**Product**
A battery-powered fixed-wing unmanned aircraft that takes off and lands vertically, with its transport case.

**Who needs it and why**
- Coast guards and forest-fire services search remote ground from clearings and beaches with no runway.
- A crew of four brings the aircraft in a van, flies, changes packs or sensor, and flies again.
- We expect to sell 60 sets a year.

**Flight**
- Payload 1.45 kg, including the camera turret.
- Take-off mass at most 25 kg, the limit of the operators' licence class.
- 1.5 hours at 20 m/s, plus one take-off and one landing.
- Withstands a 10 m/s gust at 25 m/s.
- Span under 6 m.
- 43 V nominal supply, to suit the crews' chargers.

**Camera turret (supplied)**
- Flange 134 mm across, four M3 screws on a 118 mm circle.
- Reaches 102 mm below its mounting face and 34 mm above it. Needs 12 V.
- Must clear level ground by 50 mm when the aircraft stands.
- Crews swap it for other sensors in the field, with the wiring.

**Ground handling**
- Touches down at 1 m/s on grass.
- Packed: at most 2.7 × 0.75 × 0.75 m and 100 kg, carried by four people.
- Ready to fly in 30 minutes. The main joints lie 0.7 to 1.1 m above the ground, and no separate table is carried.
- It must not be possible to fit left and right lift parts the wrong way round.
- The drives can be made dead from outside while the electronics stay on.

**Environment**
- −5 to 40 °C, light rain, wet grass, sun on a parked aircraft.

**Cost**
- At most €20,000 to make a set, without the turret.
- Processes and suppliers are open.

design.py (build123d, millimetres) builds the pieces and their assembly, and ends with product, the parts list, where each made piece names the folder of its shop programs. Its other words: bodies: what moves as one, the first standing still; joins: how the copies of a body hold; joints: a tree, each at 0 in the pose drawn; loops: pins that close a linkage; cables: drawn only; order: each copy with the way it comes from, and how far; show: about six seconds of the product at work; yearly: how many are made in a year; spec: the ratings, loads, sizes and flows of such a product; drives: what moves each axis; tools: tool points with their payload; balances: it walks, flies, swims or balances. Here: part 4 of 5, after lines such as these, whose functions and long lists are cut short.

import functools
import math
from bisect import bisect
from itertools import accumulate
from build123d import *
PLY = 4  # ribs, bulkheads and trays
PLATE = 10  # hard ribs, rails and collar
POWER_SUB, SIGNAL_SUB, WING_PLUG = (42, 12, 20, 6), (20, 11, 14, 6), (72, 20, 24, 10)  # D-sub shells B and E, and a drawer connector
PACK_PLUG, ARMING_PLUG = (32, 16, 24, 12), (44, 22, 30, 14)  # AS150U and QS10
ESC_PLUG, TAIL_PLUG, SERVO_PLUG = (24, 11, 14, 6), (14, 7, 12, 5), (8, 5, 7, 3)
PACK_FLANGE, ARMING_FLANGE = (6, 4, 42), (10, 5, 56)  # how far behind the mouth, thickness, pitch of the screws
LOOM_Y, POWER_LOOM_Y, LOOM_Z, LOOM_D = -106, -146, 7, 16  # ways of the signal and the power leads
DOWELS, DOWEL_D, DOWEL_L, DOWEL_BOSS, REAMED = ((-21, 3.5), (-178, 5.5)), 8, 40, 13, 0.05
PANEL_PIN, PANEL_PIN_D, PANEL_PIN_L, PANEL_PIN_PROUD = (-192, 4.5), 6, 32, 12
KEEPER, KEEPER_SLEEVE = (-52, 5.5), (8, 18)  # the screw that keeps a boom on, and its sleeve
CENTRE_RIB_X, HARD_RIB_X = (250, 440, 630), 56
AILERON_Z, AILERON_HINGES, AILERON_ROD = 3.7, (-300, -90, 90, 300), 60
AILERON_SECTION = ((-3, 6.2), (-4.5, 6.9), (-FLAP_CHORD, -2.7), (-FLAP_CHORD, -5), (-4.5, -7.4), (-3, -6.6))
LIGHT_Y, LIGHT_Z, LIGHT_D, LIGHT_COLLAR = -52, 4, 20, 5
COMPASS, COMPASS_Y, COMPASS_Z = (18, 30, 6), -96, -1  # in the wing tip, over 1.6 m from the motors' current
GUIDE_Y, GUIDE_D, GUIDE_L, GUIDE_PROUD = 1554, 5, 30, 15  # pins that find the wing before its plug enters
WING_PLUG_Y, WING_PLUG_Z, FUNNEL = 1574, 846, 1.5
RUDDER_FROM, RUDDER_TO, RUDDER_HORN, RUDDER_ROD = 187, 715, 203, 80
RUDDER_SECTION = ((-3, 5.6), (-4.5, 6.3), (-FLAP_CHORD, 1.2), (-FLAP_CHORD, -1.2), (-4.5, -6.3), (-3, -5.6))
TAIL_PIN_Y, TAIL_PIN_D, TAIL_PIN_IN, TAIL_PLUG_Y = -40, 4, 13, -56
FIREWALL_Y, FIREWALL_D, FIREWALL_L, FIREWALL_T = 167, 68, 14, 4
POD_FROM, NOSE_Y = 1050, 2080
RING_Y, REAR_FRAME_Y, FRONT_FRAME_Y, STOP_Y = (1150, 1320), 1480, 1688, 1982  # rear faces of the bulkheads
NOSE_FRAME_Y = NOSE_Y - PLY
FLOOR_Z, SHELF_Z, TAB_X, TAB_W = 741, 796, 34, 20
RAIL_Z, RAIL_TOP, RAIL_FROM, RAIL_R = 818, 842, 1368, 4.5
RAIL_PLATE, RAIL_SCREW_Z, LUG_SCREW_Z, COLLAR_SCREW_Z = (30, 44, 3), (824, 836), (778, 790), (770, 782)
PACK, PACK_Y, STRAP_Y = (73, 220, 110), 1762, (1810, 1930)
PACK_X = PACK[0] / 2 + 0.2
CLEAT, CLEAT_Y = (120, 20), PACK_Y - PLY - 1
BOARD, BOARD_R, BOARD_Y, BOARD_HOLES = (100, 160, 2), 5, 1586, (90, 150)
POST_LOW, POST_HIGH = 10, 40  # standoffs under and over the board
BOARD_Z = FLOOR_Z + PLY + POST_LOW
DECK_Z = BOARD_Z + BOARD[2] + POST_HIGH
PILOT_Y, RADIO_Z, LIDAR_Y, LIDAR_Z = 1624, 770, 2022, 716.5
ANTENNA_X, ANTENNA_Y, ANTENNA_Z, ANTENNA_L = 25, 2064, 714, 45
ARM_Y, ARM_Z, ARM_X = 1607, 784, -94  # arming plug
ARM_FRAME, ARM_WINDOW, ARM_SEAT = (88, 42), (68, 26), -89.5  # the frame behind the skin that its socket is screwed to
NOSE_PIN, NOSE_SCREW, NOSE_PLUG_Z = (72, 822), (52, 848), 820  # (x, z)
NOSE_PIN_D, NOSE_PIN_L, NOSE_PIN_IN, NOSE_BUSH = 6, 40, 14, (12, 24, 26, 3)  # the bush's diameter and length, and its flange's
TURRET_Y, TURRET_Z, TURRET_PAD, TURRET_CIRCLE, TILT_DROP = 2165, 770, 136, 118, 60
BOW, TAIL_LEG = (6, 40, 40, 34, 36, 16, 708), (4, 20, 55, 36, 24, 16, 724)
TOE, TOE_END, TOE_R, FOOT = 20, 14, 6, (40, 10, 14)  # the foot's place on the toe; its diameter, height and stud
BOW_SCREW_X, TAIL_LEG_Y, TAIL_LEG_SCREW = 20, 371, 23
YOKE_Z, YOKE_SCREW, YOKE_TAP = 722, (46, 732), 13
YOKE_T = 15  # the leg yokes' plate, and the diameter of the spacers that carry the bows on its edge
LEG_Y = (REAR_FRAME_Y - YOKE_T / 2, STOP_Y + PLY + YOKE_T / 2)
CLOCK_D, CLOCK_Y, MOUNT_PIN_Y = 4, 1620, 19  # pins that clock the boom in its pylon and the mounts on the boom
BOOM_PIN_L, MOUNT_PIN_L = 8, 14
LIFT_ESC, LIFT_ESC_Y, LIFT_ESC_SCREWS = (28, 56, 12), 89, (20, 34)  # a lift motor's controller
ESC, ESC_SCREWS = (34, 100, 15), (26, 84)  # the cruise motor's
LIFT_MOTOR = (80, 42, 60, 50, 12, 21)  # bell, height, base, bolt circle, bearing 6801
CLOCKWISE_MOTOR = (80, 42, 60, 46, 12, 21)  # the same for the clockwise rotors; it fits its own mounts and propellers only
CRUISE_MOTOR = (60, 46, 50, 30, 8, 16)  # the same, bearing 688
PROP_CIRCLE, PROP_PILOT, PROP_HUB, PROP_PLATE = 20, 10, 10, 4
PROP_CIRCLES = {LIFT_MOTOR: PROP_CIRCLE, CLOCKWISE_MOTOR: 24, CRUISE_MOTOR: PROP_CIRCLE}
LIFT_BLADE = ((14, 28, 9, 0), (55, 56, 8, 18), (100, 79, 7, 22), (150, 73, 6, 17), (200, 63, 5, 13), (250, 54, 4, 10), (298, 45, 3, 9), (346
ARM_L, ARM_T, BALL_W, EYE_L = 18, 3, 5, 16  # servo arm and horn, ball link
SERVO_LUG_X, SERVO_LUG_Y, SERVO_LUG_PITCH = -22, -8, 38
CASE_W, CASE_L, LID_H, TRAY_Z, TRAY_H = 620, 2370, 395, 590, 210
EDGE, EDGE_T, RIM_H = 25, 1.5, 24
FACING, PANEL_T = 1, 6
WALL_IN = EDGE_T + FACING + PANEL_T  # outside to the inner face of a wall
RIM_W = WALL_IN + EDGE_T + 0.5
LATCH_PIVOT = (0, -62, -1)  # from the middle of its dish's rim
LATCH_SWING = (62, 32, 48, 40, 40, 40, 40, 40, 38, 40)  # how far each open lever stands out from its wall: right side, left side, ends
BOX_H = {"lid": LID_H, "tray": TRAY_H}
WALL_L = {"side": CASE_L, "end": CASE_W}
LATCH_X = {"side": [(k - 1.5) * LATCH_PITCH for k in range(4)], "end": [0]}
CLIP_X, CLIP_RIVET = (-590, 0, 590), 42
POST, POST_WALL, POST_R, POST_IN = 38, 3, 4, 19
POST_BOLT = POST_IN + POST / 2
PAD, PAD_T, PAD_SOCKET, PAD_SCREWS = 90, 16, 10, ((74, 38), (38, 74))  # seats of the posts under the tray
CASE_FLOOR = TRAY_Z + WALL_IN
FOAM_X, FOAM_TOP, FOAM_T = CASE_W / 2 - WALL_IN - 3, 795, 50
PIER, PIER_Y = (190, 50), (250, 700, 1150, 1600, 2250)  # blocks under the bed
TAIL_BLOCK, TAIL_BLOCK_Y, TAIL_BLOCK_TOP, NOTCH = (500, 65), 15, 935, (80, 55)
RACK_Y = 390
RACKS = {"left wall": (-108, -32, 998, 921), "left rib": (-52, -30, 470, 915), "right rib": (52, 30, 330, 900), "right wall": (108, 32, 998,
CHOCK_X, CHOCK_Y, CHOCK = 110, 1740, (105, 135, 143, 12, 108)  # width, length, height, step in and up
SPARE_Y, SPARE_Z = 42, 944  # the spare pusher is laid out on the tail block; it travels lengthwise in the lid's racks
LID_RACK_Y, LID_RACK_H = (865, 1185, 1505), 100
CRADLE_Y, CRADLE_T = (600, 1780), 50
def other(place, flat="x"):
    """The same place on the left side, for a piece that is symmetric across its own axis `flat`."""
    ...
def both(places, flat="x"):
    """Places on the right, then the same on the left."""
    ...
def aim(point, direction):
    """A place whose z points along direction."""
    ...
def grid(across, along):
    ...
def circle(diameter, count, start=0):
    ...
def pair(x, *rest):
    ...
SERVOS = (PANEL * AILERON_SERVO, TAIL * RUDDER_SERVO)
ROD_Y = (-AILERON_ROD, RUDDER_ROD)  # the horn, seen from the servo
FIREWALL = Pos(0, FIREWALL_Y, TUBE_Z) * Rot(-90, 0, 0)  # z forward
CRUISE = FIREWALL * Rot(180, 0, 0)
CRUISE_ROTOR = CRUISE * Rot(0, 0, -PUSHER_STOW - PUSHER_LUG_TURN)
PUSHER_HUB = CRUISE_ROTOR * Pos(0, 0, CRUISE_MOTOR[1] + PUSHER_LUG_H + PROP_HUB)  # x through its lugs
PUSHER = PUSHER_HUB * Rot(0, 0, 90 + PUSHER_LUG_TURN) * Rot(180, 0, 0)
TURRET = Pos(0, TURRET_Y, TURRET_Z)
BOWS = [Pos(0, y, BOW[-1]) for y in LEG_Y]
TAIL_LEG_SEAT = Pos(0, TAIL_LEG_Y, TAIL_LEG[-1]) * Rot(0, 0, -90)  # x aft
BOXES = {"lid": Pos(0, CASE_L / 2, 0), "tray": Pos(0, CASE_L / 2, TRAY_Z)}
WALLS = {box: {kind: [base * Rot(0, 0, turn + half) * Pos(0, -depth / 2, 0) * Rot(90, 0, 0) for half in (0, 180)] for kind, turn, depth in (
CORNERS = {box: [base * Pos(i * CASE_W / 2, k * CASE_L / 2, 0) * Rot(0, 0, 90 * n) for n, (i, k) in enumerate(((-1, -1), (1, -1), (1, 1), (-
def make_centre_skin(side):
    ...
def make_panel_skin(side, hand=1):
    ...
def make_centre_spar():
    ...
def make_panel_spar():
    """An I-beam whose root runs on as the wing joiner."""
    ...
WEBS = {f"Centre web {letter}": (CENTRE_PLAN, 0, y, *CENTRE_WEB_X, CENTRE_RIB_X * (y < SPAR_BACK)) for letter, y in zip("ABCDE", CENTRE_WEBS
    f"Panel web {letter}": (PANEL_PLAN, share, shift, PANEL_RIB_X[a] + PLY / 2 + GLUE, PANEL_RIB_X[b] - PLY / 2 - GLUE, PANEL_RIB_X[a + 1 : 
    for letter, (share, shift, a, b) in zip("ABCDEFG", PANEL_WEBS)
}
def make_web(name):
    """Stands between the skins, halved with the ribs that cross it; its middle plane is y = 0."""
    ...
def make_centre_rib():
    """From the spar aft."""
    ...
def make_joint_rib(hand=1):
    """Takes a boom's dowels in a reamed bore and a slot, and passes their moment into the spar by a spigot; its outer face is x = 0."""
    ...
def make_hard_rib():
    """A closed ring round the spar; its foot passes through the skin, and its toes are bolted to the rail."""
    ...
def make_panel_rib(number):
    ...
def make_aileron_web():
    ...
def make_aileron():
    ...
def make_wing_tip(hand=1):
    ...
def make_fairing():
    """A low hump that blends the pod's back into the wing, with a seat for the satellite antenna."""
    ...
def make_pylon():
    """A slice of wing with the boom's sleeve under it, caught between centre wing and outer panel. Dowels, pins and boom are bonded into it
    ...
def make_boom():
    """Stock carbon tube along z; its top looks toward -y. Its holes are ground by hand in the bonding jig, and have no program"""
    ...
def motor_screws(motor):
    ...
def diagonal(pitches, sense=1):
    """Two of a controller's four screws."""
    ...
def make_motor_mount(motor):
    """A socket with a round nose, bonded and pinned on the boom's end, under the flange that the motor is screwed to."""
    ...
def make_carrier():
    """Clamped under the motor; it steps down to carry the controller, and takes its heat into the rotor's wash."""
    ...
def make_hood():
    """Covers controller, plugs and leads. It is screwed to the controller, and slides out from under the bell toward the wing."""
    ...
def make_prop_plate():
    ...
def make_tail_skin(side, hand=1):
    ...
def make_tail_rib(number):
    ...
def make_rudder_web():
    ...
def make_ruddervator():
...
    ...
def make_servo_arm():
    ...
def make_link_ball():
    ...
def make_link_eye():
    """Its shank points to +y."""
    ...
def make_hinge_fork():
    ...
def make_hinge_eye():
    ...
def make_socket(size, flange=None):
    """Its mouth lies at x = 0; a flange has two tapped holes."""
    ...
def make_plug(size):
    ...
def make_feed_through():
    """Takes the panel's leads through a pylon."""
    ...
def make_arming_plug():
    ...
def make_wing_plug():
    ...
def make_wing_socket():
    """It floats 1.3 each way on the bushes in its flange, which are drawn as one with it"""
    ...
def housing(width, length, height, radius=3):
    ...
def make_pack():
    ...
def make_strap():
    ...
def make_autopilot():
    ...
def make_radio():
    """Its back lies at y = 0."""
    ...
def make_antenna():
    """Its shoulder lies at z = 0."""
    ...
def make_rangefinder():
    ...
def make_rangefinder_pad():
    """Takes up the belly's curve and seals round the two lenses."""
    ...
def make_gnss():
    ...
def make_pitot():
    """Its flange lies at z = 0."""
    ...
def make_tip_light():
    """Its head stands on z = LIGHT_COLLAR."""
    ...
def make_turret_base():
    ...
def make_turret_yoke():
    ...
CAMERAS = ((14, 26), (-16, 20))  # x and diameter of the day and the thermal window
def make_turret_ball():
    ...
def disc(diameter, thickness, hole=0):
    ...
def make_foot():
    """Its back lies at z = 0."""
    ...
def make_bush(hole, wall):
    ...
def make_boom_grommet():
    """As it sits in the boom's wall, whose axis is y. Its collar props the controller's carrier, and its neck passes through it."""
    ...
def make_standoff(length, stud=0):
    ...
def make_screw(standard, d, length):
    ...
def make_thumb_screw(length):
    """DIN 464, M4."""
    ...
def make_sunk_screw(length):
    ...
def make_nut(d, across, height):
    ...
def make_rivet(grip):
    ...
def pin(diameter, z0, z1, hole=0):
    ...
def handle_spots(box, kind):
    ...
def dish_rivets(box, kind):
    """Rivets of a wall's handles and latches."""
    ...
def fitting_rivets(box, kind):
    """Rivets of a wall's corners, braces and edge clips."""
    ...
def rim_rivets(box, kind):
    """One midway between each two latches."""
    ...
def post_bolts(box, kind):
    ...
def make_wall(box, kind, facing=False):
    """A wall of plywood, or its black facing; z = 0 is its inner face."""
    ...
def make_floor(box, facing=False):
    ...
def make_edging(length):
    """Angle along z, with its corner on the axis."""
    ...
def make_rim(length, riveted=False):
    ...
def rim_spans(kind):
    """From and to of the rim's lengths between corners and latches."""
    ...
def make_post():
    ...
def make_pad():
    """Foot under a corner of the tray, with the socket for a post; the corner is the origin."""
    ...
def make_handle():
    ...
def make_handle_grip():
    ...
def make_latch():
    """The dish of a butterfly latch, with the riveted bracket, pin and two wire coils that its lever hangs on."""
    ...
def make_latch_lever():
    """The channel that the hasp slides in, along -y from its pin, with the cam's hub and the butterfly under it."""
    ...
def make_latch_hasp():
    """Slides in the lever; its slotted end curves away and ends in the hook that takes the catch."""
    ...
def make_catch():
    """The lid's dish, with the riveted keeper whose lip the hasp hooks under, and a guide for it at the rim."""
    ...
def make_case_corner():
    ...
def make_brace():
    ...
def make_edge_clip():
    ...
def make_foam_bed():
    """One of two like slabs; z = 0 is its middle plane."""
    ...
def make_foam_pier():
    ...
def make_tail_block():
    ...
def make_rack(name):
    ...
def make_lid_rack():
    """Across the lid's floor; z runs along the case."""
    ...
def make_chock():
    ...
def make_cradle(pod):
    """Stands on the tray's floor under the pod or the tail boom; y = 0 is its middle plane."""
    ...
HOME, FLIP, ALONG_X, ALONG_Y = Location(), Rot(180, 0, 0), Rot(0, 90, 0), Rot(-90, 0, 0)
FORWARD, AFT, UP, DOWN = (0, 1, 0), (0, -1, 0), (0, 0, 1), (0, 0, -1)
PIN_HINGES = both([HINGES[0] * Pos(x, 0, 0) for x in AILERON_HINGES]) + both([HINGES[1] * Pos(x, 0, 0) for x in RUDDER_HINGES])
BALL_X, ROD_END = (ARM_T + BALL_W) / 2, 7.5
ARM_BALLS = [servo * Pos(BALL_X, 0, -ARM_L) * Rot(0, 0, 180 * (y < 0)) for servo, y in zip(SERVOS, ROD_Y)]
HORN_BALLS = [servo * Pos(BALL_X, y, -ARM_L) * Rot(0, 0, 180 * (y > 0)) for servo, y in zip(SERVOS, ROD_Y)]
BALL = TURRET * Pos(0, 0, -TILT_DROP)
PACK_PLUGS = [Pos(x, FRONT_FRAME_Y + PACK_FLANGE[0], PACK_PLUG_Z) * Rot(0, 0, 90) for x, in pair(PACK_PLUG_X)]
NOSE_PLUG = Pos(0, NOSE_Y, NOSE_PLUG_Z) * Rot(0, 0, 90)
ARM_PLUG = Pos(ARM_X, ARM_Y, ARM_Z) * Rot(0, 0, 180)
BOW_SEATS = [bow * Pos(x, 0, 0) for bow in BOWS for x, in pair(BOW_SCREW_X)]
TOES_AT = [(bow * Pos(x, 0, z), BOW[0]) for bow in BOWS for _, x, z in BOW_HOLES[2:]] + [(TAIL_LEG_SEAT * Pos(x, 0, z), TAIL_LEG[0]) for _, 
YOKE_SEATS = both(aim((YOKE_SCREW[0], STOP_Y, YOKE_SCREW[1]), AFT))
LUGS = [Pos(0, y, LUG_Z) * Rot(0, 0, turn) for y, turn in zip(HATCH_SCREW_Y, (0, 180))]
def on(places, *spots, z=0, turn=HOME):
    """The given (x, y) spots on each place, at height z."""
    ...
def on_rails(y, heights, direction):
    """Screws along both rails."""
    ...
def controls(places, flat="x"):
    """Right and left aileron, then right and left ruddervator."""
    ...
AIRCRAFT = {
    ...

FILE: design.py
    "Left tail servo frame": [other(SERVOS[1])],
    "Firewall": [FIREWALL],
    "Firewall screw": on(FIREWALL_SCREWS, z=COWL_SEAT),
    "Cable bush": on([FIREWALL], *circle(FIREWALL_VENTS, 4, 45)),
    "Cruise motor base": [CRUISE],
    "Cruise motor winding": [CRUISE],
    "Cruise motor bearing": [CRUISE * Pos(0, 0, z) for z in (3, CRUISE_MOTOR[1] - 15)],
    "Cruise motor bell": [CRUISE_ROTOR],
    "Cruise motor screw": on([FIREWALL], *circle(CRUISE_MOTOR[3], 4), z=FIREWALL_T),
    "Pusher": [PUSHER],
    "Pusher screw": on([PUSHER_HUB], *circle(PROP_CIRCLE, 2), z=PROP_PLATE),
    "Servo": controls(SERVOS, "z"),
    "Servo arm": controls(SERVOS, "y"),
    "Servo plug": controls([servo * SERVO_PORT for servo in SERVOS], "z"),
    "Servo cover": controls(on(SERVOS, (0, SERVO_LUG_Y)), "y"),
    "Servo screw": [screw for servo in SERVOS for screw in both(on([servo], *SERVO_LUGS, z=COVER_SEAT, turn=FLIP))],
    "Hinge fork": PIN_HINGES,
    "Hinge eye": PIN_HINGES,
    "Link ball": controls(ARM_BALLS) + controls(HORN_BALLS),
    "Link eye": controls(ARM_BALLS) + controls(HORN_BALLS),
    "Aileron pushrod": both(HORN_BALLS[0] * Pos(0, ROD_END, 0) * Rot(90, 0, 0)),
    "Ruddervator pushrod": both(HORN_BALLS[1] * Pos(0, ROD_END, 0) * Rot(90, 0, 0)),
    "Arm screw": controls(on(SERVOS, (BALL_X + BALL_W / 2, 0), z=-ARM_L, turn=ALONG_X)),
    "Horn screw": controls(servo * Pos(BALL_X + BALL_W / 2, y, -ARM_L) * ALONG_X for servo, y in zip(SERVOS, ROD_Y)),
    "Horn nut": controls(servo * Pos(-ARM_T / 2, y, -ARM_L) * ALONG_X * FLIP for servo, y in zip(SERVOS, ROD_Y)),
    "Right pod half": [HOME],
    "Left pod half": [HOME],
    "Rear boom ring": [Pos(0, RING_Y[0], 0)],
    "Front boom ring": [Pos(0, RING_Y[1], 0)],
    "Rear frame": [Pos(0, REAR_FRAME_Y, 0)],
    "Front frame": [Pos(0, FRONT_FRAME_Y, 0)],
    "Pack stop": [Pos(0, STOP_Y, 0)],
    "Nose frame": [Pos(0, NOSE_FRAME_Y, 0)],
    "Shelf": [Pos(0, 0, SHELF_Z)],
    "Shelf screw": both(Pos(SHELF_SCREW_X, LEG_Y[0], SHELF_Z + PLY)),
    "Board tray": [Pos(0, 0, FLOOR_Z)],
    "Pack tray": [Pos(0, 0, FLOOR_Z)],
    "Pack keel": both(Pos(TAB_X, 0, 0)),
    "Pack cleat": [Pos(0, CLEAT_Y, FLOOR_Z + PLY)],
    "Saddle rail": both(Pos(HARD_RIB_X, 0, 0)),
    "Guide pin": both(Pos(HARD_RIB_X, GUIDE_Y, RAIL_TOP + GUIDE_PROUD - GUIDE_L)),
    "Rail plate": both(Pos(HARD_RIB_X, RAIL_END, (RAIL_Z + RAIL_TOP) / 2) * ALONG_Y),
    "Rail screw": on_rails(RAIL_END + RAIL_PLATE[2], RAIL_SCREW_Z, FORWARD),
    "Lug screw": on_rails(REAR_FRAME_Y + PLATE, LUG_SCREW_Z, FORWARD),
    "Boom collar": [Pos(0, RAIL_FROM - PLATE / 2, 0)],
    "Collar screw": on_rails(RAIL_FROM - PLATE, COLLAR_SCREW_Z, AFT),
    "Rear leg yoke": [Pos(0, LEG_Y[0], 0)],
    "Front leg yoke": [Pos(0, LEG_Y[1], 0)],
    "Yoke washer": YOKE_SEATS,
    "Yoke screw": on(YOKE_SEATS, z=1),
    "Leg": BOWS,
    "Leg spacer": BOW_SEATS,
    "Leg screw": on(BOW_SEATS, z=-BOW[0], turn=FLIP),
    "Tail leg": [TAIL_LEG_SEAT],
    "Tail leg insert": on([TAIL_LEG_SEAT], *pair(TAIL_LEG_SCREW, 0), turn=FLIP),
    "Tail leg screw": on([TAIL_LEG_SEAT], *pair(TAIL_LEG_SCREW, 0), z=-TAIL_LEG[0], turn=FLIP),
    "Foot": [toe * Pos(0, 0, -thickness) for toe, thickness in TOES_AT],
    "Foot nut": [toe for toe, _ in TOES_AT],
    "Short standoff": on([HOME], *BOARD_POSTS, z=FLOOR_Z + PLY),
    "Tray screw": on([HOME], *BOARD_POSTS, z=FLOOR_Z, turn=FLIP),
    "Power board": [Pos(0, BOARD_Y, BOARD_Z)],
    "Long standoff": on([HOME], *BOARD_POSTS, z=BOARD_Z + BOARD[2]),
    "Deck": [Pos(0, BOARD_Y, DECK_Z)],
    "Deck screw": on([HOME], *BOARD_POSTS, z=DECK_Z + PLY),
    "Autopilot": [Pos(0, PILOT_Y, DECK_Z + PLY)],
    "Wing socket": [Pos(0, WING_PLUG_Y, DECK_Z + PLY)],
    "Socket screw": both(Pos(SOCKET_SCREW_X, WING_PLUG_Y, DECK_Z + PLY + 4)),
    "Socket nut": both(Pos(SOCKET_SCREW_X, WING_PLUG_Y, DECK_Z) * FLIP),
    "Pack socket": PACK_PLUGS,
    "Pack screw": [aim((x, FRONT_FRAME_Y + PLY, z), FORWARD) for x, z in PACK_SCREWS],
    "Pack plug": PACK_PLUGS,
    "Battery pack": both(Pos(PACK_X, PACK_Y, FLOOR_Z + PLY)),
    "Pack strap": [Pos(0, y, FLOOR_Z) for y in STRAP_Y],
    "Arming frame": [HOME],
    "Arming socket": [ARM_PLUG],
    "Arming screw": [aim((ARM_SEAT, ARM_Y + y, ARM_Z), (-1, 0, 0)) for y, in pair(ARMING_FLANGE[2] / 2)],
    "Arming plug": [ARM_PLUG],
    "Radio": [Pos(0, NOSE_FRAME_Y, RADIO_Z)],
    "Radio screw": both(aim((RADIO_SCREW_X, NOSE_Y, RADIO_Z), FORWARD)),
    "Antenna": both(Pos(ANTENNA_X, ANTENNA_Y, ANTENNA_Z)),
    "Rangefinder": [Pos(0, LIDAR_Y, LIDAR_Z)],
    "Rangefinder pad": [Pos(0, LIDAR_Y, LIDAR_Z)],
    "Right air screen": [HOME],
    "Left air screen": [HOME],
    "Saddle seal": [HOME],
    "Hatch": [HOME],
    "Hatch seal": [HOME],
    "Hatch lug": LUGS,
    "Hatch insert": LUGS,
    "Hatch screw": on(LUGS, z=4),
    "Nose": [HOME],
    "Nose seal": [HOME],
    "Nose socket": [NOSE_PLUG],
    "Nose plug": [NOSE_PLUG],
    "Nose pin": both(aim((NOSE_PIN[0], NOSE_Y + NOSE_PIN_IN, NOSE_PIN[1]), AFT)),
    "Nose bush": both(aim((NOSE_PIN[0], NOSE_FRAME_Y, NOSE_PIN[1]), AFT)),
    "Blanking screw": BLANK_SEATS,
    "Nose insert": both(aim((NOSE_SCREW[0], NOSE_Y, NOSE_SCREW[1]), AFT)),
    "Nose screw": both(aim((NOSE_SCREW[0], NOSE_FRAME_Y, NOSE_SCREW[1]), AFT)),
    "Turret base": [TURRET],
    "Turret yoke": [TURRET],
    "Turret ball": [BALL],
    "Day window": [BALL * aim((CAMERAS[0][0], 28, 0), FORWARD)],
    "Thermal window": [BALL * aim((CAMERAS[1][0], 28, 0), FORWARD)],
    "Turret insert": on([TURRET], *circle(TURRET_CIRCLE, 4, 45), turn=FLIP),
    "Turret screw": on([TURRET], *circle(TURRET_CIRCLE, 4, 45), z=-3, turn=FLIP),
}

FACES = [(box, kind) for box in BOXES for kind in WALL_L]  # the lid's come first


def on_walls(spots, z, turn=lambda box: HOME):
    """Places on the walls of lid and tray, from spots(box, kind)."""
    return [place for box, kind in FACES if spots(box, kind) for place in on(WALLS[box][kind], *spots(box, kind), z=z, turn=turn(box))]


def latch_spots(owner):
    return lambda box, kind: [(x, BOX_H[box]) for x in LATCH_X[kind] if box == owner]


def rims(kind, numbers):
    return [wall * Plane((rim_spans(kind)[k][0], BOX_H[box], -RIM_W / 2), (0, 0, 1), (1, 0, 0)).location for box in BOXES for wall in WALLS[box][kind] for k in numbers]


def rim_length(kind, number):
    return rim_spans(kind)[number][1] - rim_spans(kind)[number][0]


HANDLES = on_walls(handle_spots, -EDGE_T, lambda box: Rot(0, 0, 180 * (box == "lid")))
LATCHES = on_walls(latch_spots("tray"), -EDGE_T)
LATCH_LEVERS = [latch * Pos(*LATCH_PIVOT) * Rot(-swing, 0, 0) for latch, swing in zip(LATCHES, LATCH_SWING)]
CASE = {
    **{f"{box.title()} floor facing": on([BOXES[box]], z=EDGE_T) for box in BOXES},
    **{f"{box.title()} floor": on([BOXES[box]], z=EDGE_T + FACING) for box in BOXES},
    **{f"{box.title()} {kind}": on(WALLS[box][kind], z=-WALL_IN) for box, kind in FACES},
    **{f"{box.title()} {kind} facing": on(WALLS[box][kind], z=-EDGE_T - FACING) for box, kind in FACES},
    **{f"{box.title()} upright": CORNERS[box] for box in BOXES},
    **{f"{kind.title()} edging": [wall * Pos(EDGE - WALL_L[kind] / 2, 0, 0) * ALONG_X for box in BOXES for wall in WALLS[box][kind]] for kind in WALL_L},
    "Short rim": rims("side", (0, 4)),
    "Side rim": rims("side", (1, 2, 3)),
    "End rim": rims("end", (0, 1)),
    "Case corner": CORNERS["lid"] + CORNERS["tray"],
    "Corner brace": on(CORNERS["lid"], z=LID_H) + on(CORNERS["tray"], z=TRAY_H),
    "Edge clip": on_walls(lambda box, kind: [(x, 0) for x in CLIP_X if kind == "side"], 0),
    "Handle": HANDLES,
    "Handle grip": HANDLES,
    "Latch": LATCHES,
    "Latch lever": LATCH_LEVERS,
    "Latch hasp": LATCH_LEVERS,
    "Catch": on_walls(latch_spots("lid"), -EDGE_T),
    "Dish rivet": on_walls(dish_rivets, 1 - EDGE_T),
    "Fitting rivet": on_walls(fitting_rivets, EDGE_T),
    "Rim rivet": on_walls(rim_rivets, 0),
    "Post": on([BOXES["lid"]], *grid(CASE_W - 2 * POST_BOLT, CASE_L - 2 * POST_BOLT), z=WALL_IN),
    "Post spacer": on_walls(post_bolts, -POST_IN),
    "Post washer": on_walls(post_bolts, -EDGE_T),
    "Post bolt": on_walls(post_bolts, 0),
    "Crush sleeve": on_walls(post_bolts, -POST_IN - POST),
    "Nut washer": on_walls(post_bolts, -POST_IN - POST, lambda box: FLIP),
    "Post nut": on_walls(post_bolts, -POST_IN - POST - 1.6, lambda box: FLIP),
    "Pad": CORNERS["tray"],
    "Pad screw": on(CORNERS["tray"], *PAD_SCREWS, z=-PAD_T, turn=FLIP),
    "Pad nut": on(CORNERS["tray"], *PAD_SCREWS, z=WALL_IN),
    "Foam pier": both(Pos(FOAM_X - PIER[0] / 2, y, CASE_FLOOR) for y in PIER_Y),
    "Foam bed": both(Pos(0, 0, FOAM_TOP - FOAM_T / 2), "z"),
    "Tail block": [Pos(0, TAIL_BLOCK_Y + TAIL_BLOCK[1], CASE_FLOOR) * Rot(90, 0, 0)],
    **{f"Foam {name}": [Pos(x + width / 2, RACK_Y, FOAM_TOP)] for name, (x, width, _, _) in RACKS.items()},
    "Chock": both(Pos(CHOCK_X, CHOCK_Y + CHOCK[1] / 2, FOAM_TOP), "y"),
    "Lid rack": [Pos(0, y, WALL_IN) * Rot(90, 0, 0) for y in LID_RACK_Y],
    "Boom cradle": [Pos(0, CRADLE_Y[0], 0)],
    "Pod cradle": [Pos(0, CRADLE_Y[1], 0)],
    "Spare pusher": [Pos(0, SPARE_Y, SPARE_Z) * Rot(0, 0, 90)],
}
AT = AIRCRAFT | CASE


def placed(piece, name):
    return [place * piece for place in AT[name]]


if __name__ == "__main__":
    assembly = Compound(children=[
        *placed(make_centre_skin(1), "Centre upper skin"),  # Centre upper skin
        *placed(make_centre_skin(-1), "Centre lower skin"),  # Centre lower skin
        *placed(make_centre_spar(), "Centre spar"),  # Centre spar
        *placed(make_centre_rib(), "Centre rib"),  # Centre rib
        *placed(make_web("Centre web A"), "Centre web A"),  # Centre web A
        *placed(make_web("Centre web B"), "Centre web B"),  # Centre web B
        *placed(make_web("Centre web C"), "Centre web C"),  # Centre web C
        *placed(make_web("Centre web D"), "Centre web D"),  # Centre web D
        *placed(make_web("Centre web E"), "Centre web E"),  # Centre web E
        *placed(make_joint_rib(), "Right joint rib"),  # Right joint rib
        *placed(make_joint_rib(hand=-1), "Left joint rib"),  # Left joint rib
        *placed(make_hard_rib(), "Hard rib"),  # Hard rib
        *placed(make_bush(LOOM_D, PLATE), "Rib bush"),  # Rib bush
        *placed(make_fairing(), "Fairing"),  # Fairing
        *placed(make_gnss(), "Satellite antenna"),  # Satellite antenna
        *placed(make_pitot(), "Pitot"),  # Pitot
        *placed(make_wing_plug(), "Wing plug"),  # Wing plug
        *placed(make_screw("ISO4762", 5, 25), "Wing bolt"),  # Wing bolt
        *placed(make_socket(POWER_SUB), "Joint socket"),  # Joint socket
        *placed(make_socket(SIGNAL_SUB), "Signal socket"),  # Signal socket
        *placed(make_screw("ISO7380", 5, 16), "Lock screw"),  # Lock screw
        *placed(make_panel_skin(1), "Right upper skin"),  # Right upper skin
        *placed(make_panel_skin(-1), "Right lower skin"),  # Right lower skin
        *placed(make_panel_skin(1, hand=-1), "Left upper skin"),  # Left upper skin
        *placed(make_panel_skin(-1, hand=-1), "Left lower skin"),  # Left lower skin
        *placed(make_panel_spar(), "Panel spar"),  # Panel spar
        *placed(make_panel_rib(0), "Panel rib A"),  # Panel rib A
        *placed(make_panel_rib(1), "Panel rib B"),  # Panel rib B
        *placed(make_panel_rib(2), "Panel rib C"),  # Panel rib C
        *placed(make_panel_rib(3), "Panel rib D"),  # Panel rib D
        *placed(make_panel_rib(4), "Panel rib E"),  # Panel rib E
        *placed(make_panel_rib(5), "Panel rib F"),  # Panel rib F
        *placed(make_panel_rib(6), "Panel rib G"),  # Panel rib G
        *placed(make_web("Panel web A"), "Panel web A"),  # Panel web A
        *placed(make_web("Panel web B"), "Panel web B"),  # Panel web B
        *placed(make_web("Panel web C"), "Panel web C"),  # Panel web C
        *placed(make_web("Panel web D"), "Panel web D"),  # Panel web D
        *placed(make_web("Panel web E"), "Panel web E"),  # Panel web E
        *placed(make_web("Panel web F"), "Panel web F"),  # Panel web F
        *placed(make_web("Panel web G"), "Panel web G"),  # Panel web G
        *placed(make_socket(SIGNAL_SUB), "Panel socket"),  # Panel socket
        *placed(make_aileron_web(), "Aileron web"),  # Aileron web
        *placed(make_aileron(), "Aileron"),  # Aileron
        *placed(make_horn(AILERON_SECTION), "Aileron horn"),  # Aileron horn
        *placed(make_wing_tip(), "Right wing tip"),  # Right wing tip
        *placed(make_wing_tip(hand=-1), "Left wing tip"),  # Left wing tip
        *placed(make_tip_light(), "Right tip light"),  # Right tip light
        *placed(make_tip_light(), "Left tip light"),  # Left tip light
        *placed(disc(LIGHT_D, LIGHT_COLLAR, 8), "Light collar"),  # Light collar
        *placed(housing(*COMPASS), "Compass"),  # Compass
        *placed(make_servo_frame(tail=False), "Right wing servo frame"),  # Right wing servo frame
        *placed(make_servo_frame(tail=False, hand=-1), "Left wing servo frame"),  # Left wing servo frame
        *placed(make_pylon(), "Pylon"),  # Pylon
        *placed(pin(DOWEL_D, 0, DOWEL_L), "Dowel"),  # Dowel
        *placed(pin(PANEL_PIN_D, 0, PANEL_PIN_L), "Panel pin"),  # Panel pin
        *placed(disc(*KEEPER_SLEEVE, 5.3), "Keeper sleeve"),  # Keeper sleeve
        *placed(make_screw("ISO4762", 5, 25), "Keeper screw"),  # Keeper screw
        *placed(make_plug(POWER_SUB), "Boom plug"),  # Boom plug
        *placed(make_feed_through(), "Feed-through"),  # Feed-through
        *placed(make_boom(), "Boom"),  # Boom
        *placed(pin(CLOCK_D, 0, BOOM_PIN_L), "Boom pin"),  # Boom pin
        *placed(pin(CLOCK_D, 0, MOUNT_PIN_L), "Mount pin"),  # Mount pin
        *placed(make_boom_grommet(), "Boom grommet"),  # Boom grommet
        *placed(make_motor_mount(LIFT_MOTOR), "Anticlockwise mount"),  # Anticlockwise mount
        *placed(make_motor_mount(CLOCKWISE_MOTOR), "Clockwise mount"),  # Clockwise mount
        *placed(make_carrier(), "Controller carrier"),  # Controller carrier
        *placed(make_lift_controller(), "Lift controller"),  # Lift controller
        *placed(make_screw("ISO7380", 3, 8), "Lift controller screw"),  # Lift controller screw
        *placed(make_hood(), "Controller hood"),  # Controller hood
        *placed(make_screw("ISO7380", 3, 8), "Hood screw"),  # Hood screw
        *placed(make_motor_base(LIFT_MOTOR), "Anticlockwise motor base"),  # Anticlockwise motor base
        *placed(make_motor_winding(LIFT_MOTOR), "Anticlockwise motor winding"),  # Anticlockwise motor winding
        *placed(make_motor_bearing(LIFT_MOTOR), "Anticlockwise motor bearing"),  # Anticlockwise motor bearing
        *placed(make_motor_bell(LIFT_MOTOR), "Anticlockwise motor bell"),  # Anticlockwise motor bell
        *placed(make_motor_base(CLOCKWISE_MOTOR), "Clockwise motor base"),  # Clockwise motor base
        *placed(make_motor_winding(CLOCKWISE_MOTOR), "Clockwise motor winding"),  # Clockwise motor winding
        *placed(make_motor_bearing(CLOCKWISE_MOTOR), "Clockwise motor bearing"),  # Clockwise motor bearing
        *placed(make_motor_bell(CLOCKWISE_MOTOR), "Clockwise motor bell"),  # Clockwise motor bell
        *placed(make_screw("ISO4762", 4, 10), "Lift motor screw"),  # Lift motor screw

        *placed(make_controller(), "Motor controller"),  # Motor controller
        *placed(make_plug(ESC_PLUG), "Controller plug"),  # Controller plug
        *placed(make_screw("ISO4762", 3, 10), "Controller screw"),  # Controller screw
        *placed(make_propeller(LIFT_BLADE, 1), "Anticlockwise propeller"),  # Anticlockwise propeller
        *placed(make_propeller(LIFT_BLADE, -1), "Clockwise propeller"),  # Clockwise propeller
        *placed(make_prop_plate(), "Propeller plate"),  # Propeller plate
        *placed(make_screw("ISO4762", 4, 20), "Propeller screw"),  # Propeller screw
        *placed(make_tail_root(), "Tail root"),  # Tail root
        *placed(make_tail_stub(), "Right tail stub"),  # Right tail stub
        *placed(make_tail_stub(hand=-1), "Left tail stub"),  # Left tail stub
        *placed(make_tail_boom(), "Tail boom"),  # Tail boom
        *placed(make_tail_skin(1), "Right tail upper skin"),  # Right tail upper skin
        *placed(make_tail_skin(-1), "Right tail lower skin"),  # Right tail lower skin
        *placed(make_tail_skin(1, hand=-1), "Left tail upper skin"),  # Left tail upper skin
        *placed(make_tail_skin(-1, hand=-1), "Left tail lower skin"),  # Left tail lower skin
        *placed(make_tail_rib(0), "Tail rib A"),  # Tail rib A
        *placed(make_tail_rib(1), "Tail rib B"),  # Tail rib B
        *placed(make_tail_rib(2), "Tail rib C"),  # Tail rib C
        *placed(make_tail_rib(3), "Tail rib D"),  # Tail rib D
        *placed(make_tail_spar(), "Tail spar"),  # Tail spar
        *placed(pin(TAIL_PIN_D, 0, 20), "Tail pin"),  # Tail pin
        *placed(make_screw("ISO7380", 3, 16), "Tail lock screw"),  # Tail lock screw
        *placed(pin(4, -5, 0, hole=3), "Tail insert"),  # Tail insert
        *placed(make_socket(TAIL_PLUG), "Tail socket"),  # Tail socket
        *placed(make_plug(TAIL_PLUG), "Tail plug"),  # Tail plug
        *placed(make_rudder_web(), "Ruddervator web"),  # Ruddervator web
        *placed(make_ruddervator(), "Ruddervator"),  # Ruddervator
        *placed(make_horn(RUDDER_SECTION), "Ruddervator horn"),  # Ruddervator horn
        *placed(make_tail_tip(), "Tail tip"),  # Tail tip
        *placed(make_servo_frame(tail=True), "Right tail servo frame"),  # Right tail servo frame
        *placed(make_servo_frame(tail=True, hand=-1), "Left tail servo frame"),  # Left tail servo frame
        *placed(make_firewall(), "Firewall"),  # Firewall
        *placed(make_screw("ISO7380", 3, 8), "Firewall screw"),  # Firewall screw
        *placed(make_bush(FIREWALL_VENT_D, FIREWALL_T), "Cable bush"),  # Cable bush
        *placed(make_motor_base(CRUISE_MOTOR), "Cruise motor base"),  # Cruise motor base
        *placed(make_motor_winding(CRUISE_MOTOR), "Cruise motor winding"),  # Cruise motor winding
        *placed(make_motor_bearing(CRUISE_MOTOR), "Cruise motor bearing"),  # Cruise motor bearing
        *placed(make_motor_bell(CRUISE_MOTOR), "Cruise motor bell"),  # Cruise motor bell
        *placed(make_screw("ISO4762", 4, 10), "Cruise motor screw"),  # Cruise motor screw
        *placed(make_pusher(), "Pusher"),  # Pusher
        *placed(make_screw("ISO4762", 4, 40), "Pusher screw"),  # Pusher screw
        *placed(make_servo(), "Servo"),  # Servo
        *placed(make_servo_arm(), "Servo arm"),  # Servo arm
        *placed(make_plug(SERVO_PLUG), "Servo plug"),  # Servo plug
        *placed(make_servo_cover(), "Servo cover"),  # Servo cover
        *placed(make_screw("TAPPING", 2.2, 13), "Servo screw"),  # Servo screw
        *placed(make_hinge_fork(), "Hinge fork"),  # Hinge fork
        *placed(make_hinge_eye(), "Hinge eye"),  # Hinge eye
        *placed(make_link_ball(), "Link ball"),  # Link ball
        *placed(make_link_eye(), "Link eye"),  # Link eye
        *placed(pin(2.5, 2 * ROD_END - AILERON_ROD, 0), "Aileron pushrod"),  # Aileron pushrod
        *placed(pin(2.5, 2 * ROD_END - RUDDER_ROD, 0), "Ruddervator pushrod"),  # Ruddervator pushrod
        *placed(make_screw("ISO4762", 2, 8), "Arm screw"),  # Arm screw
        *placed(make_screw("ISO4762", 2, 10), "Horn screw"),  # Horn screw
        *placed(make_nut(2, 4, 1.6), "Horn nut"),  # Horn nut
        *placed(make_pod_half(1), "Right pod half"),  # Right pod half
        *placed(make_pod_half(-1), "Left pod half"),  # Left pod half
        *placed(make_boom_ring(0), "Rear boom ring"),  # Rear boom ring
        *placed(make_boom_ring(1), "Front boom ring"),  # Front boom ring
        *placed(make_rear_frame(), "Rear frame"),  # Rear frame
        *placed(make_front_frame(), "Front frame"),  # Front frame
        *placed(make_pack_stop(), "Pack stop"),  # Pack stop
        *placed(make_nose_frame(), "Nose frame"),  # Nose frame
        *placed(make_shelf(), "Shelf"),  # Shelf
        *placed(make_screw("ISO4762", 3, 10), "Shelf screw"),  # Shelf screw
        *placed(make_board_tray(), "Board tray"),  # Board tray
        *placed(make_pack_tray(), "Pack tray"),  # Pack tray
        *placed(make_pack_keel(), "Pack keel"),  # Pack keel
        *placed(make_pack_cleat(), "Pack cleat"),  # Pack cleat
        *placed(make_saddle_rail(), "Saddle rail"),  # Saddle rail
        *placed(pin(GUIDE_D, 0, GUIDE_L), "Guide pin"),  # Guide pin
        *placed(make_rail_plate(), "Rail plate"),  # Rail plate
        *placed(make_screw("ISO4762", 4, 12), "Rail screw"),  # Rail screw
        *placed(make_screw("ISO4762", 4, 20), "Lug screw"),  # Lug screw
        *placed(make_yoke("Boom collar"), "Boom collar"),  # Boom collar
        *placed(make_screw("ISO4762", 4, 20), "Collar screw"),  # Collar screw
        *placed(make_yoke("Rear leg yoke"), "Rear leg yoke"),  # Rear leg yoke
        *placed(make_yoke("Front leg yoke"), "Front leg yoke"),  # Front leg yoke
        *placed(disc(12, 1, 4.3), "Yoke washer"),  # Yoke washer
        *placed(make_screw("ISO4762", 4, 12), "Yoke screw"),  # Yoke screw
        *placed(make_leg(BOW, BOW_HOLES), "Leg"),  # Leg
        *placed(disc(YOKE_T, YOKE_Z - BOW[-1], 5.3), "Leg spacer"),  # Leg spacer
        *placed(make_screw("ISO4762", 5, 30), "Leg screw"),  # Leg screw
        *placed(make_leg(TAIL_LEG, TAIL_LEG_HOLES), "Tail leg"),  # Tail leg
        *placed(pin(5, -8, 0, hole=4), "Tail leg insert"),  # Tail leg insert
        *placed(make_screw("ISO7380", 4, 12), "Tail leg screw"),  # Tail leg screw
        *placed(make_foot(), "Foot"),  # Foot
        *placed(make_nut(5, 8, 6.2), "Foot nut"),  # Foot nut
        *placed(make_standoff(POST_LOW), "Short standoff"),  # Short standoff
        *placed(make_screw("ISO4762", 3, 8), "Tray screw"),  # Tray screw
        *placed(make_power_board(), "Power board"),  # Power board
        *placed(make_standoff(POST_HIGH, stud=6), "Long standoff"),  # Long standoff
        *placed(make_deck(), "Deck"),  # Deck
        *placed(make_screw("ISO4762", 3, 10), "Deck screw"),  # Deck screw
        *placed(make_autopilot(), "Autopilot"),  # Autopilot
        *placed(make_wing_socket(), "Wing socket"),  # Wing socket
        *placed(make_screw("ISO4762", 3, 12), "Socket screw"),  # Socket screw
        *placed(make_nut(3, 5.5, 2.4), "Socket nut"),  # Socket nut
        *placed(make_socket(PACK_PLUG, PACK_FLANGE), "Pack socket"),  # Pack socket
        *placed(make_screw("ISO7380", 3, 8), "Pack screw"),  # Pack screw
        *placed(make_plug(PACK_PLUG), "Pack plug"),  # Pack plug
        *placed(make_pack(), "Battery pack"),  # Battery pack
        *placed(make_strap(), "Pack strap"),  # Pack strap
        *placed(make_arming_frame(), "Arming frame"),  # Arming frame
        *placed(make_socket(ARMING_PLUG, ARMING_FLANGE), "Arming socket"),  # Arming socket
        *placed(make_screw("ISO7380", 3, 10), "Arming screw"),  # Arming screw
        *placed(make_arming_plug(), "Arming plug"),  # Arming plug
        *placed(make_radio(), "Radio"),  # Radio
        *placed(make_screw("ISO4762", 3, 10), "Radio screw"),  # Radio screw
        *placed(make_antenna(), "Antenna"),  # Antenna
        *placed(make_air_screen(), "Right air screen"),  # Right air screen
        *placed(make_air_screen(hand=-1), "Left air screen"),  # Left air screen
        *placed(make_saddle_seal(), "Saddle seal"),  # Saddle seal
        *placed(make_rangefinder(), "Rangefinder"),  # Rangefinder
        *placed(make_rangefinder_pad(), "Rangefinder pad"),  # Rangefinder pad
        *placed(make_hatch(), "Hatch"),  # Hatch
        *placed(make_hatch_seal(), "Hatch seal"),  # Hatch seal
        *placed(make_hatch_lug(), "Hatch lug"),  # Hatch lug
        *placed(pin(5, -6, 0, hole=4), "Hatch insert"),  # Hatch insert
        *placed(make_screw("ISO7380", 4, 10), "Hatch screw"),  # Hatch screw
        *placed(make_nose_seal(), "Nose seal"),  # Nose seal
        *placed(make_nose(), "Nose"),  # Nose
        *placed(make_socket(SIGNAL_SUB), "Nose socket"),  # Nose socket
        *placed(make_plug(SIGNAL_SUB), "Nose plug"),  # Nose plug
        *placed(pin(NOSE_PIN_D, 0, NOSE_PIN_L), "Nose pin"),  # Nose pin
        *placed(make_nose_bush(), "Nose bush"),  # Nose bush
        *placed(make_screw("TAPPING", 2.9, 9.5), "Blanking screw"),  # Blanking screw
        *placed(pin(5, -6, 0, hole=4), "Nose insert"),  # Nose insert
        *placed(make_thumb_screw(12), "Nose screw"),  # Nose screw
        *placed(make_turret_base(), "Turret base"),  # Turret base
        *placed(make_turret_yoke(), "Turret yoke"),  # Turret yoke
        *placed(make_turret_ball(), "Turret ball"),  # Turret ball
        *placed(disc(CAMERAS[0][1], 2), "Day window"),  # Day window
        *placed(disc(CAMERAS[1][1], 2), "Thermal window"),  # Thermal window
        *placed(pin(4, -5, 0, hole=3), "Turret insert"),  # Turret insert
        *placed(make_screw("ISO7380", 3, 8), "Turret screw"),  # Turret screw
        *placed(make_floor("lid"), "Lid floor"),  # Lid floor
        *placed(make_floor("lid", facing=True), "Lid floor facing"),  # Lid floor facing
        *placed(make_wall("lid", "side"), "Lid side"),  # Lid side
        *placed(make_wall("lid", "side", facing=True), "Lid side facing"),  # Lid side facing
        *placed(make_wall("lid", "end"), "Lid end"),  # Lid end
        *placed(make_wall("lid", "end", facing=True), "Lid end facing"),  # Lid end facing
        *placed(make_edging(LID_H - RIM_H), "Lid upright"),  # Lid upright
        *placed(make_floor("tray"), "Tray floor"),  # Tray floor
        *placed(make_floor("tray", facing=True), "Tray floor facing"),  # Tray floor facing
        *placed(make_wall("tray", "side"), "Tray side"),  # Tray side
        *placed(make_wall("tray", "side", facing=True), "Tray side facing"),  # Tray side facing
        *placed(make_wall("tray", "end"), "Tray end"),  # Tray end
        *placed(make_wall("tray", "end", facing=True), "Tray end facing"),  # Tray end facing
        *placed(make_edging(TRAY_H - RIM_H), "Tray upright"),  # Tray upright
        *placed(make_edging(CASE_L - 2 * EDGE), "Side edging"),  # Side edging
        *placed(make_edging(CASE_W - 2 * EDGE), "End edging"),  # End edging
        *placed(make_rim(rim_length("side", 0)), "Short rim"),  # Short rim
        *placed(make_rim(rim_length("side", 1), riveted=True), "Side rim"),  # Side rim
        *placed(make_rim(rim_length("end", 0)), "End rim"),  # End rim
        *placed(make_case_corner(), "Case corner"),  # Case corner
        *placed(make_brace(), "Corner brace"),  # Corner brace
        *placed(make_edge_clip(), "Edge clip"),  # Edge clip
        *placed(make_handle(), "Handle"),  # Handle
        *placed(make_handle_grip(), "Handle grip"),  # Handle grip
        *placed(make_latch(), "Latch"),  # Latch
        *placed(make_latch_lever(), "Latch lever"),  # Latch lever
        *placed(make_latch_hasp(), "Latch hasp"),  # Latch hasp
        *placed(make_catch(), "Catch"),  # Catch
        *placed(make_rivet(1 + FACING + PANEL_T), "Dish rivet"),  # Dish rivet
        *placed(make_rivet(EDGE_T + WALL_IN), "Fitting rivet"),  # Fitting rivet
        *placed(make_rivet(RIM_W), "Rim rivet"),  # Rim rivet
        *placed(make_post(), "Post"),  # Post
        *placed(disc(18, POST_IN - WALL_IN, 6.4), "Post spacer"),  # Post spacer
        *placed(disc(24, EDGE_T, 6.4), "Post washer"),  # Post washer
        *placed(make_screw("ISO7380", 6, 65), "Post bolt"),  # Post bolt
        *placed(disc(10, POST, 6.4), "Crush sleeve"),  # Crush sleeve
        *placed(disc(12, 1.6, 6.4), "Nut washer"),  # Nut washer
        *placed(make_nut(6, 10, 5.2), "Post nut"),  # Post nut
        *placed(make_pad(), "Pad"),  # Pad
        *placed(make_sunk_screw(30), "Pad screw"),  # Pad screw
        *placed(make_nut(4, 7, 3.2), "Pad nut"),  # Pad nut
        *placed(make_foam_pier(), "Foam pier"),  # Foam pier
        *placed(make_foam_bed(), "Foam bed"),  # Foam bed
        *placed(make_tail_block(), "Tail block"),  # Tail block
        *placed(make_rack("left wall"), "Foam left wall"),  # Foam left wall
        *placed(make_rack("left rib"), "Foam left rib"),  # Foam left rib
        *placed(make_rack("right rib"), "Foam right rib"),  # Foam right rib
        *placed(make_rack("right wall"), "Foam right wall"),  # Foam right wall
        *placed(make_chock(), "Chock"),  # Chock
        *placed(make_lid_rack(), "Lid rack"),  # Lid rack
        *placed(make_cradle(pod=False), "Boom cradle"),  # Boom cradle
        *placed(make_cradle(pod=True), "Pod cradle"),  # Pod cradle
        *placed(make_pusher(), "Spare pusher"),  # Spare pusher
    ])


# ================================================================ product
def copies(*names, part=(0, 1)):
    """The copies of these pieces, or share k of n of them."""
    k, n = part
    return [f"{name}-{i + 1}" for name in names for i in range(k * len(AT[name]) // n, (k + 1) * len(AT[name]) // n)]


def place_of(copy):
    name, number = copy.rsplit("-", 1)
    return AT[name][int(number) - 1]


def numbered(name, *numbers):
    return [f"{name}-{number + 1}" for number in numbers]


def made(material, finish, *names):
    return {name: {"folder": name.lower().replace(" ", "_").replace("-", "_"), "material": material, "finish": finish} for name in names}


def unit(bought, material, finish, grams, **more):
    return {"bought": bought, "material": material, "finish": finish, "grams": grams, **more}


def tapped(d, holes, male=False):
    pitch = {2: 0.4, 2.5: 0.45, 3: 0.5, 4: 0.7, 5: 0.8}[d]
    return [{"male": male, "d": d, "pitch": pitch, "from": list(a), "to": list(b)} for a, b in holes]


def flange_threads(flange):
    behind, thickness, pitch = flange
    return tapped(3, [((-behind, y, 0), (-behind - thickness, y, 0)) for y, in pair(pitch / 2)])


def motor_parts(name, bought, motor, grams, finish):
    base, winding, bearing, bell = grams
    return {
        f"{name} base": unit(bought, "aluminium", finish, base, threads=tapped(4, [((*p, 0), (*p, 6)) for p in motor_screws(motor)])),
        f"{name} winding": unit(bought, "copper", "copper", winding),
        f"{name} bearing": unit(bought, "steel", "steel", bearing),
        f"{name} bell": unit(bought, "aluminium", "black paint", bell, threads=tapped(4, [((*p, motor[1]), (*p, motor[1] - 8.5)) for p in circle(PROP_CIRCLES[motor], 2)])),
    }


HANDS = ("Right", "Left")
PANEL_RIBS, TAIL_RIBS = [f"Panel rib {letter}" for letter in "ABCDEFG"], [f"Tail rib {letter}" for letter in "ABCD"]
CENTRE_WEB_NAMES, PANEL_WEB_NAMES = ([name for name in WEBS if name.startswith(wing)] for wing in ("Centre", "Panel"))
JOINT_RIBS = ("Right joint rib", "Left joint rib")
BULKHEADS = ("Rear boom ring", "Front boom ring", "Rear frame", "Front frame", "Pack stop", "Nose frame")
PANELS = [f"{box.title()} {kind}" for box in BOXES for kind in ("floor", *WALL_L)]
RACK_NAMES = [f"Foam {name}" for name in RACKS]
WHITE, GREY, BLACK, ZINC, CARBON = "white plastic", "#3c3f4a paint", "black plastic", "zinc steel", "#34363c plastic"
SERVO = "digital wing servo 30 x 10 with arm, 7.4 V, 1.1 N m, steel gears, magnetic sensor, socket in its case"
CAMERA = "day and thermal camera turret 12 V 15 W, two direct-drive brushless motors with encoders and slip ring"
JOINT_PLUG, SIGNAL_PLUG = "flangeless combination D-sub 9W4, 4 x 60 A high-conductivity size 8 contacts + 5 signal", "flangeless D-sub, 9 x 5 A"
BLIND_MATE = "blind-mate drawer connector, 4 x 125 A size 4 contacts + 12 signal"
STANDARD = {
    "ISO4762 M2x8": ["Arm screw"], "ISO4762 M2x10": ["Horn screw"], "ISO4032 M2": ["Horn nut"],
    "ISO4762 M3x8": ["Tray screw"], "ISO4762 M3x10": ["Controller screw", "Deck screw", "Radio screw", "Shelf screw"], "ISO4762 M3x12": ["Socket screw"], "ISO4032 M3": ["Socket nut"],
    "ISO4762 M4x10": ["Cruise motor screw", "Lift motor screw"], "ISO4762 M4x12": ["Rail screw", "Yoke screw"],
    "ISO4762 M4x20": ["Propeller screw", "Lug screw", "Collar screw"], "ISO4762 M4x40": ["Pusher screw"],
    "ISO4762 M5x25": ["Wing bolt", "Keeper screw"], "ISO4762 M5x30": ["Leg screw"], "ISO7040 M5": ["Foot nut"],
    "ISO7380 M3x8": ["Firewall screw", "Turret screw", "Pack screw", "Lift controller screw", "Hood screw"], "ISO7380 M3x10": ["Arming screw"], "ISO7380 M3x16": ["Tail lock screw"],
    "ISO7380 M4x10": ["Hatch screw"], "ISO7380 M4x12": ["Tail leg screw"],
    "ISO7380 M5x16": ["Lock screw"], "ISO7380 M6x65": ["Post bolt"], "ISO4032 M6": ["Post nut"], "ISO7089 M6": ["Nut washer"],
    "TAPPING 2.2x13": ["Servo screw"], "TAPPING 2.9x9.5": ["Blanking screw"], "ISO10642 M4x30": ["Pad screw"], "ISO4032 M4": ["Pad nut"],
    "ISO2338 4x8": ["Boom pin"], "ISO2338 4x14": ["Mount pin"], "ISO2338 4x20": ["Tail pin"], "ISO2338 5x30": ["Guide pin"],
    "ISO2338 6x32": ["Panel pin"], "ISO2338 6x40": ["Nose pin"], "ISO2338 8x40": ["Dowel"],
    "ROD M2.5x45": ["Aileron pushrod"], "ROD M2.5x65": ["Ruddervator pushrod"],
    "INSERT M3x5": ["Turret insert", "Tail insert"], "INSERT M4x6": ["Hatch insert", "Nose insert"], "INSERT M4x8": ["Tail leg insert"],
    "RIVET 4x8": ["Dish rivet"], "RIVET 4x10": ["Fitting rivet"], "RIVET 4x10.5": ["Rim rivet"],
}
PIECES = {
    **made("ASA", WHITE, "Centre upper skin", "Centre lower skin", *(f"{hand} {tail}{side} skin" for hand in HANDS for tail in ("", "tail ") for side in ("upper", "lower")), "Right pod half", "Left pod half"),
    **made("plywood", "plywood", "Centre rib", *PANEL_RIBS[1:], *WEBS, *TAIL_RIBS, "Aileron web", "Ruddervator web", *BULKHEADS, "Shelf", "Board tray", "Pack tray", "Pack keel", "Pack cleat", "Deck", *PANELS),
    **made("spruce", "white paint", "Aileron", "Ruddervator"),
    **made("PA12", "white paint", "Fairing", "Right wing tip", "Left wing tip", "Tail tip", "Tail root", "Right tail stub", "Left tail stub", "Hatch", "Nose"),
    **made("PA12", WHITE, *(f"{hand} {kind} servo frame" for hand in HANDS for kind in ("wing", "tail")), "Servo cover", "Aileron horn", "Ruddervator horn", "Hatch lug", "Arming frame", "Nose bush"),
    **made("PA12", GREY, "Pylon"),
    **made("aluminium 6061-T6", "aluminium", "Centre spar", "Anticlockwise mount", "Clockwise mount", "Firewall", "Hard rib", "Panel rib A", "Saddle rail", "Rail plate", *YOKES),
    **made("aluminium 6061-T6", "black paint", "Propeller plate"),
    **made("aluminium 5052-H32", "aluminium", "Controller carrier"),
    **made("PA12", "#dfe2e4 paint", "Controller hood"),
    **made("aluminium 7075-T6", "aluminium", "Panel spar", *JOINT_RIBS, "Leg", "Tail leg"),
    **made("FR4", "green plastic", "Power board"),
    **made("ABS", "#2c2c30 plastic", *(f"{panel} facing" for panel in PANELS)),
    **made("aluminium 6063-T6", "aluminium", "Lid upright", "Tray upright", "Side edging", "End edging", "Short rim", "Side rim", "End rim", "Post"),
    **made("acetal (POM)", BLACK, "Pad"),
    **made("foam", "#242426 foam", "Foam pier", "Foam bed", "Tail block", *RACK_NAMES, "Chock", "Boom cradle", "Pod cradle", "Lid rack"),
    **{name: {"bought": size} for size, names in STANDARD.items() for name in names},
    **motor_parts("Anticlockwise motor", "brushless outrunner motor 80 x 42, 100 rpm/V, 44 V 2.2 kW, with Hall sensor, screw circles 50 and 20", LIFT_MOTOR, (100, 240, 6, 190), "aluminium"),
    **motor_parts("Clockwise motor", "brushless outrunner motor 80 x 42, 100 rpm/V, 44 V 2.2 kW, with Hall sensor, screw circles 46 and 24", CLOCKWISE_MOTOR, (100, 240, 6, 190), "aluminium"),
    **motor_parts("Cruise motor", "brushless outrunner motor 60 x 46, 140 rpm/V, 44 V 1.5 kW, with Hall sensor", CRUISE_MOTOR, (65, 190, 4, 135), "black paint"),
    "Motor controller": unit("sealed brushless motor controller 52 V 60 A, IP67, with brake, Hall input, propeller parking and a socket in each end", "aluminium", "aluminium", 110, threads=tapped(3, [((*p, 0), (*p, 8)) for p in diagonal(ESC_SCREWS)])),
    "Lift controller": unit("potted brushless motor controller 52 V 60 A, 28 x 56 x 12, cooled through its base, with brake, Hall input, propeller parking and a socket in each end", "aluminium", "black paint", 45, threads=tapped(3, [((*p, 0), (*p, LIFT_ESC[2])) for p in grid(*LIFT_ESC_SCREWS)])),
    "Boom": unit("roll-wrapped carbon tube 28 x 26, cut length 1320", "carbon fibre", "#242528 plastic", 172),
    "Tail boom": unit("roll-wrapped carbon tube 50 x 48, cut length 1140", "carbon fibre", CARBON, 272),
    "Tail spar": unit("roll-wrapped carbon tube 10 x 7, cut length 658", "carbon fibre", CARBON, 41),
    "Anticlockwise propeller": unit("carbon propeller 31 x 10, anticlockwise, screw circle 20", "carbon fibre", CARBON, 100),
    "Clockwise propeller": unit("carbon propeller 31 x 10, clockwise, screw circle 24", "carbon fibre", CARBON, 100),
    "Pusher": unit("carbon propeller 24 x 14", "carbon fibre", CARBON, 80),
    "Spare pusher": unit("carbon propeller 24 x 14", "carbon fibre", CARBON, 80),
    "Servo": unit(SERVO, "aluminium", BLACK, 27),
    "Servo arm": unit(SERVO, "aluminium", "aluminium", 3, threads=tapped(2, [((ARM_T / 2, 0, -ARM_L), (-ARM_T / 2, 0, -ARM_L))])),
    "Hinge fork": unit("pin hinge 4 mm", "PA6", WHITE, 0.3),
    "Hinge eye": unit("pin hinge 4 mm", "PA6", WHITE, 0.3),
    "Link ball": unit("ball link M2.5", "brass", "brass", 0.7),
    "Link eye": unit("ball link M2.5", "PA6", BLACK, 0.4, threads=tapped(2.5, [((0, EYE_L, 0), (0, 7, 0))])),
    "Turret base": unit(CAMERA, "aluminium", "light grey paint", 330),
    "Turret yoke": unit(CAMERA, "aluminium", "light grey paint", 260),
    "Turret ball": unit(CAMERA, "aluminium", "light grey paint", 400),
    "Day window": unit(CAMERA, "glass", "#1c2a3a glass", 3),
    "Thermal window": unit(CAMERA, "glass", "#3a3226 glass", 3),
    "Battery pack": unit("lithium-ion battery pack 12S5P 43 V 15 Ah with 125 A fuse, protection and thermistor", "plastic", "#25477c plastic", 3120),
    "Pack strap": unit("hook-and-loop battery strap 25 mm", "fabric", "black fabric", 18, flexible=True),
    "Autopilot": unit("autopilot 5 V 3 W with three inertial units and barometer, on damping tape", "plastic", "#d8661c plastic", 80),
    "Radio": unit("data radio 2.4 GHz 12 V 10 W", "aluminium", "black paint", 120, threads=tapped(3, [((x, 0, 0), (x, -8, 0)) for x, in pair(RADIO_SCREW_X)])),
    "Antenna": unit("whip antenna 2.4 GHz", "plastic", BLACK, 12),
    "Satellite antenna": unit("satellite receiver with patch antenna 32 x 7, 5 V", "plastic", "#9b9da0 plastic", 14),
    "Compass": unit("potted CAN magnetometer 12 V 0.3 W", "plastic", BLACK, 6),
    "Rangefinder": unit("laser rangefinder 5 V", "plastic", BLACK, 22),
    "Rangefinder pad": unit("double-sided foam tape 3 thick, die-cut", "foam", "#242426 foam", 1),
    **dict.fromkeys(("Right air screen", "Left air screen"), unit("woven stainless wire mesh 16 x 46", "stainless steel", "steel", 0.6)),
    "Saddle seal": unit("EPDM foam strip 6 x 6", "foam", "#242426 foam", 1),
    "Nose seal": unit("EPDM foam strip 4 x 3", "foam", "#242426 foam", 1),
    "Pitot": unit("pitot probe with airspeed sensor 5 V", "aluminium", "aluminium", 18),
    "Right tip light": unit("LED position light 12 V 2 W, green", "PC", "#b9c4bc plastic", 8),
    "Left tip light": unit("LED position light 12 V 2 W, red", "PC", "#c4b9b9 plastic", 8),
    "Light collar": unit("rubber collar 8 x 20 x 5", "rubber", "black rubber", 1.5),
    "Wing plug": unit(f"{BLIND_MATE}, plug", "PA6", BLACK, 55),
    "Wing socket": unit(f"{BLIND_MATE}, floating socket", "PA6", BLACK, 75),
    "Boom plug": unit(f"{JOINT_PLUG}, right-angle plug", "PA6", BLACK, 20),
    "Joint socket": unit(f"{JOINT_PLUG}, socket", "PA6", BLACK, 20),
    "Feed-through": unit(f"{SIGNAL_PLUG}, gender changer", "PA6", BLACK, 10),
    "Nose plug": unit(f"{SIGNAL_PLUG}, plug", "PA6", BLACK, 5),
    **dict.fromkeys(("Signal socket", "Panel socket", "Nose socket"), unit(f"{SIGNAL_PLUG}, socket", "PA6", BLACK, 5)),
    "Pack socket": unit("anti-spark connector AS150U, 2 x 150 A peak, panel socket", "PA6", BLACK, 20, threads=flange_threads(PACK_FLANGE)),
    "Pack plug": unit("anti-spark connector AS150U, 2 x 150 A peak, plug", "PA6", BLACK, 16),
    "Arming socket": unit("anti-spark connector QS10, 2 x 300 A peak, panel socket", "PA6", BLACK, 44, threads=flange_threads(ARMING_FLANGE)),
    "Arming plug": unit("arming plug QS10, 300 A peak, with pull ring", "PA6", "red plastic", 46),
    "Controller plug": unit("sealed keyed connector 3 x 60 A peak + 5 signal, plug", "PA6", BLACK, 6),
    "Servo plug": unit("latching servo connector 3 x 3 A, plug", "PA6", BLACK, 0.4),
    "Tail socket": unit("keyed servo connector 3 x 5 A, socket", "PA6", BLACK, 2),
    "Tail plug": unit("keyed servo connector 3 x 5 A, plug", "PA6", BLACK, 2),
    "Short standoff": unit("hexagon standoff M3 x 10", "aluminium", "aluminium", 0.5, threads=tapped(3, [((0, 0, 0), (0, 0, POST_LOW))])),
    "Long standoff": unit("hexagon standoff M3 x 40 with stud", "aluminium", "aluminium", 2.8, threads=tapped(3, [((0, 0, POST_HIGH), (0, 0, POST_HIGH - 10))]) + tapped(3, [((0, 0, 0), (0, 0, -6))], male=True)),
    "Nose screw": unit("knurled thumb screw DIN 464 M4 x 12", "steel", "steel", 9, threads=tapped(4, [((0, 0, 0), (0, 0, -12))], male=True)),
    "Foot": unit("rubber foot 40 x 10 with stud M5 x 14", "rubber", "black rubber", 20, threads=tapped(5, [((0, 0, 0), (0, 0, FOOT[2]))], male=True)),
    "Leg spacer": unit("spacer 5.3 x 15 x 14", "aluminium", "aluminium", 5.8),
    "Keeper sleeve": unit("spacer 5.3 x 8 x 18", "aluminium", "aluminium", 1.4),
    "Yoke washer": unit("large washer DIN 9021 4.3 x 12 x 1", "steel", ZINC, 0.8),
    "Boom grommet": unit("rubber grommet 18 x 15 with a collar", "rubber", "black rubber", 1.5),
    "Hatch seal": unit("EPDM foam edge seal 11 x 5 on a steel carrier", "foam", "#242426 foam", 25),
    "Cable bush": unit("rubber grommet 12 x 10", "rubber", "black rubber", 0.4),
    "Rib bush": unit("rubber grommet 16 x 14", "rubber", "black rubber", 0.8),
    "Handle": unit("sprung recessed case handle 162 x 112", "steel", ZINC, 340),
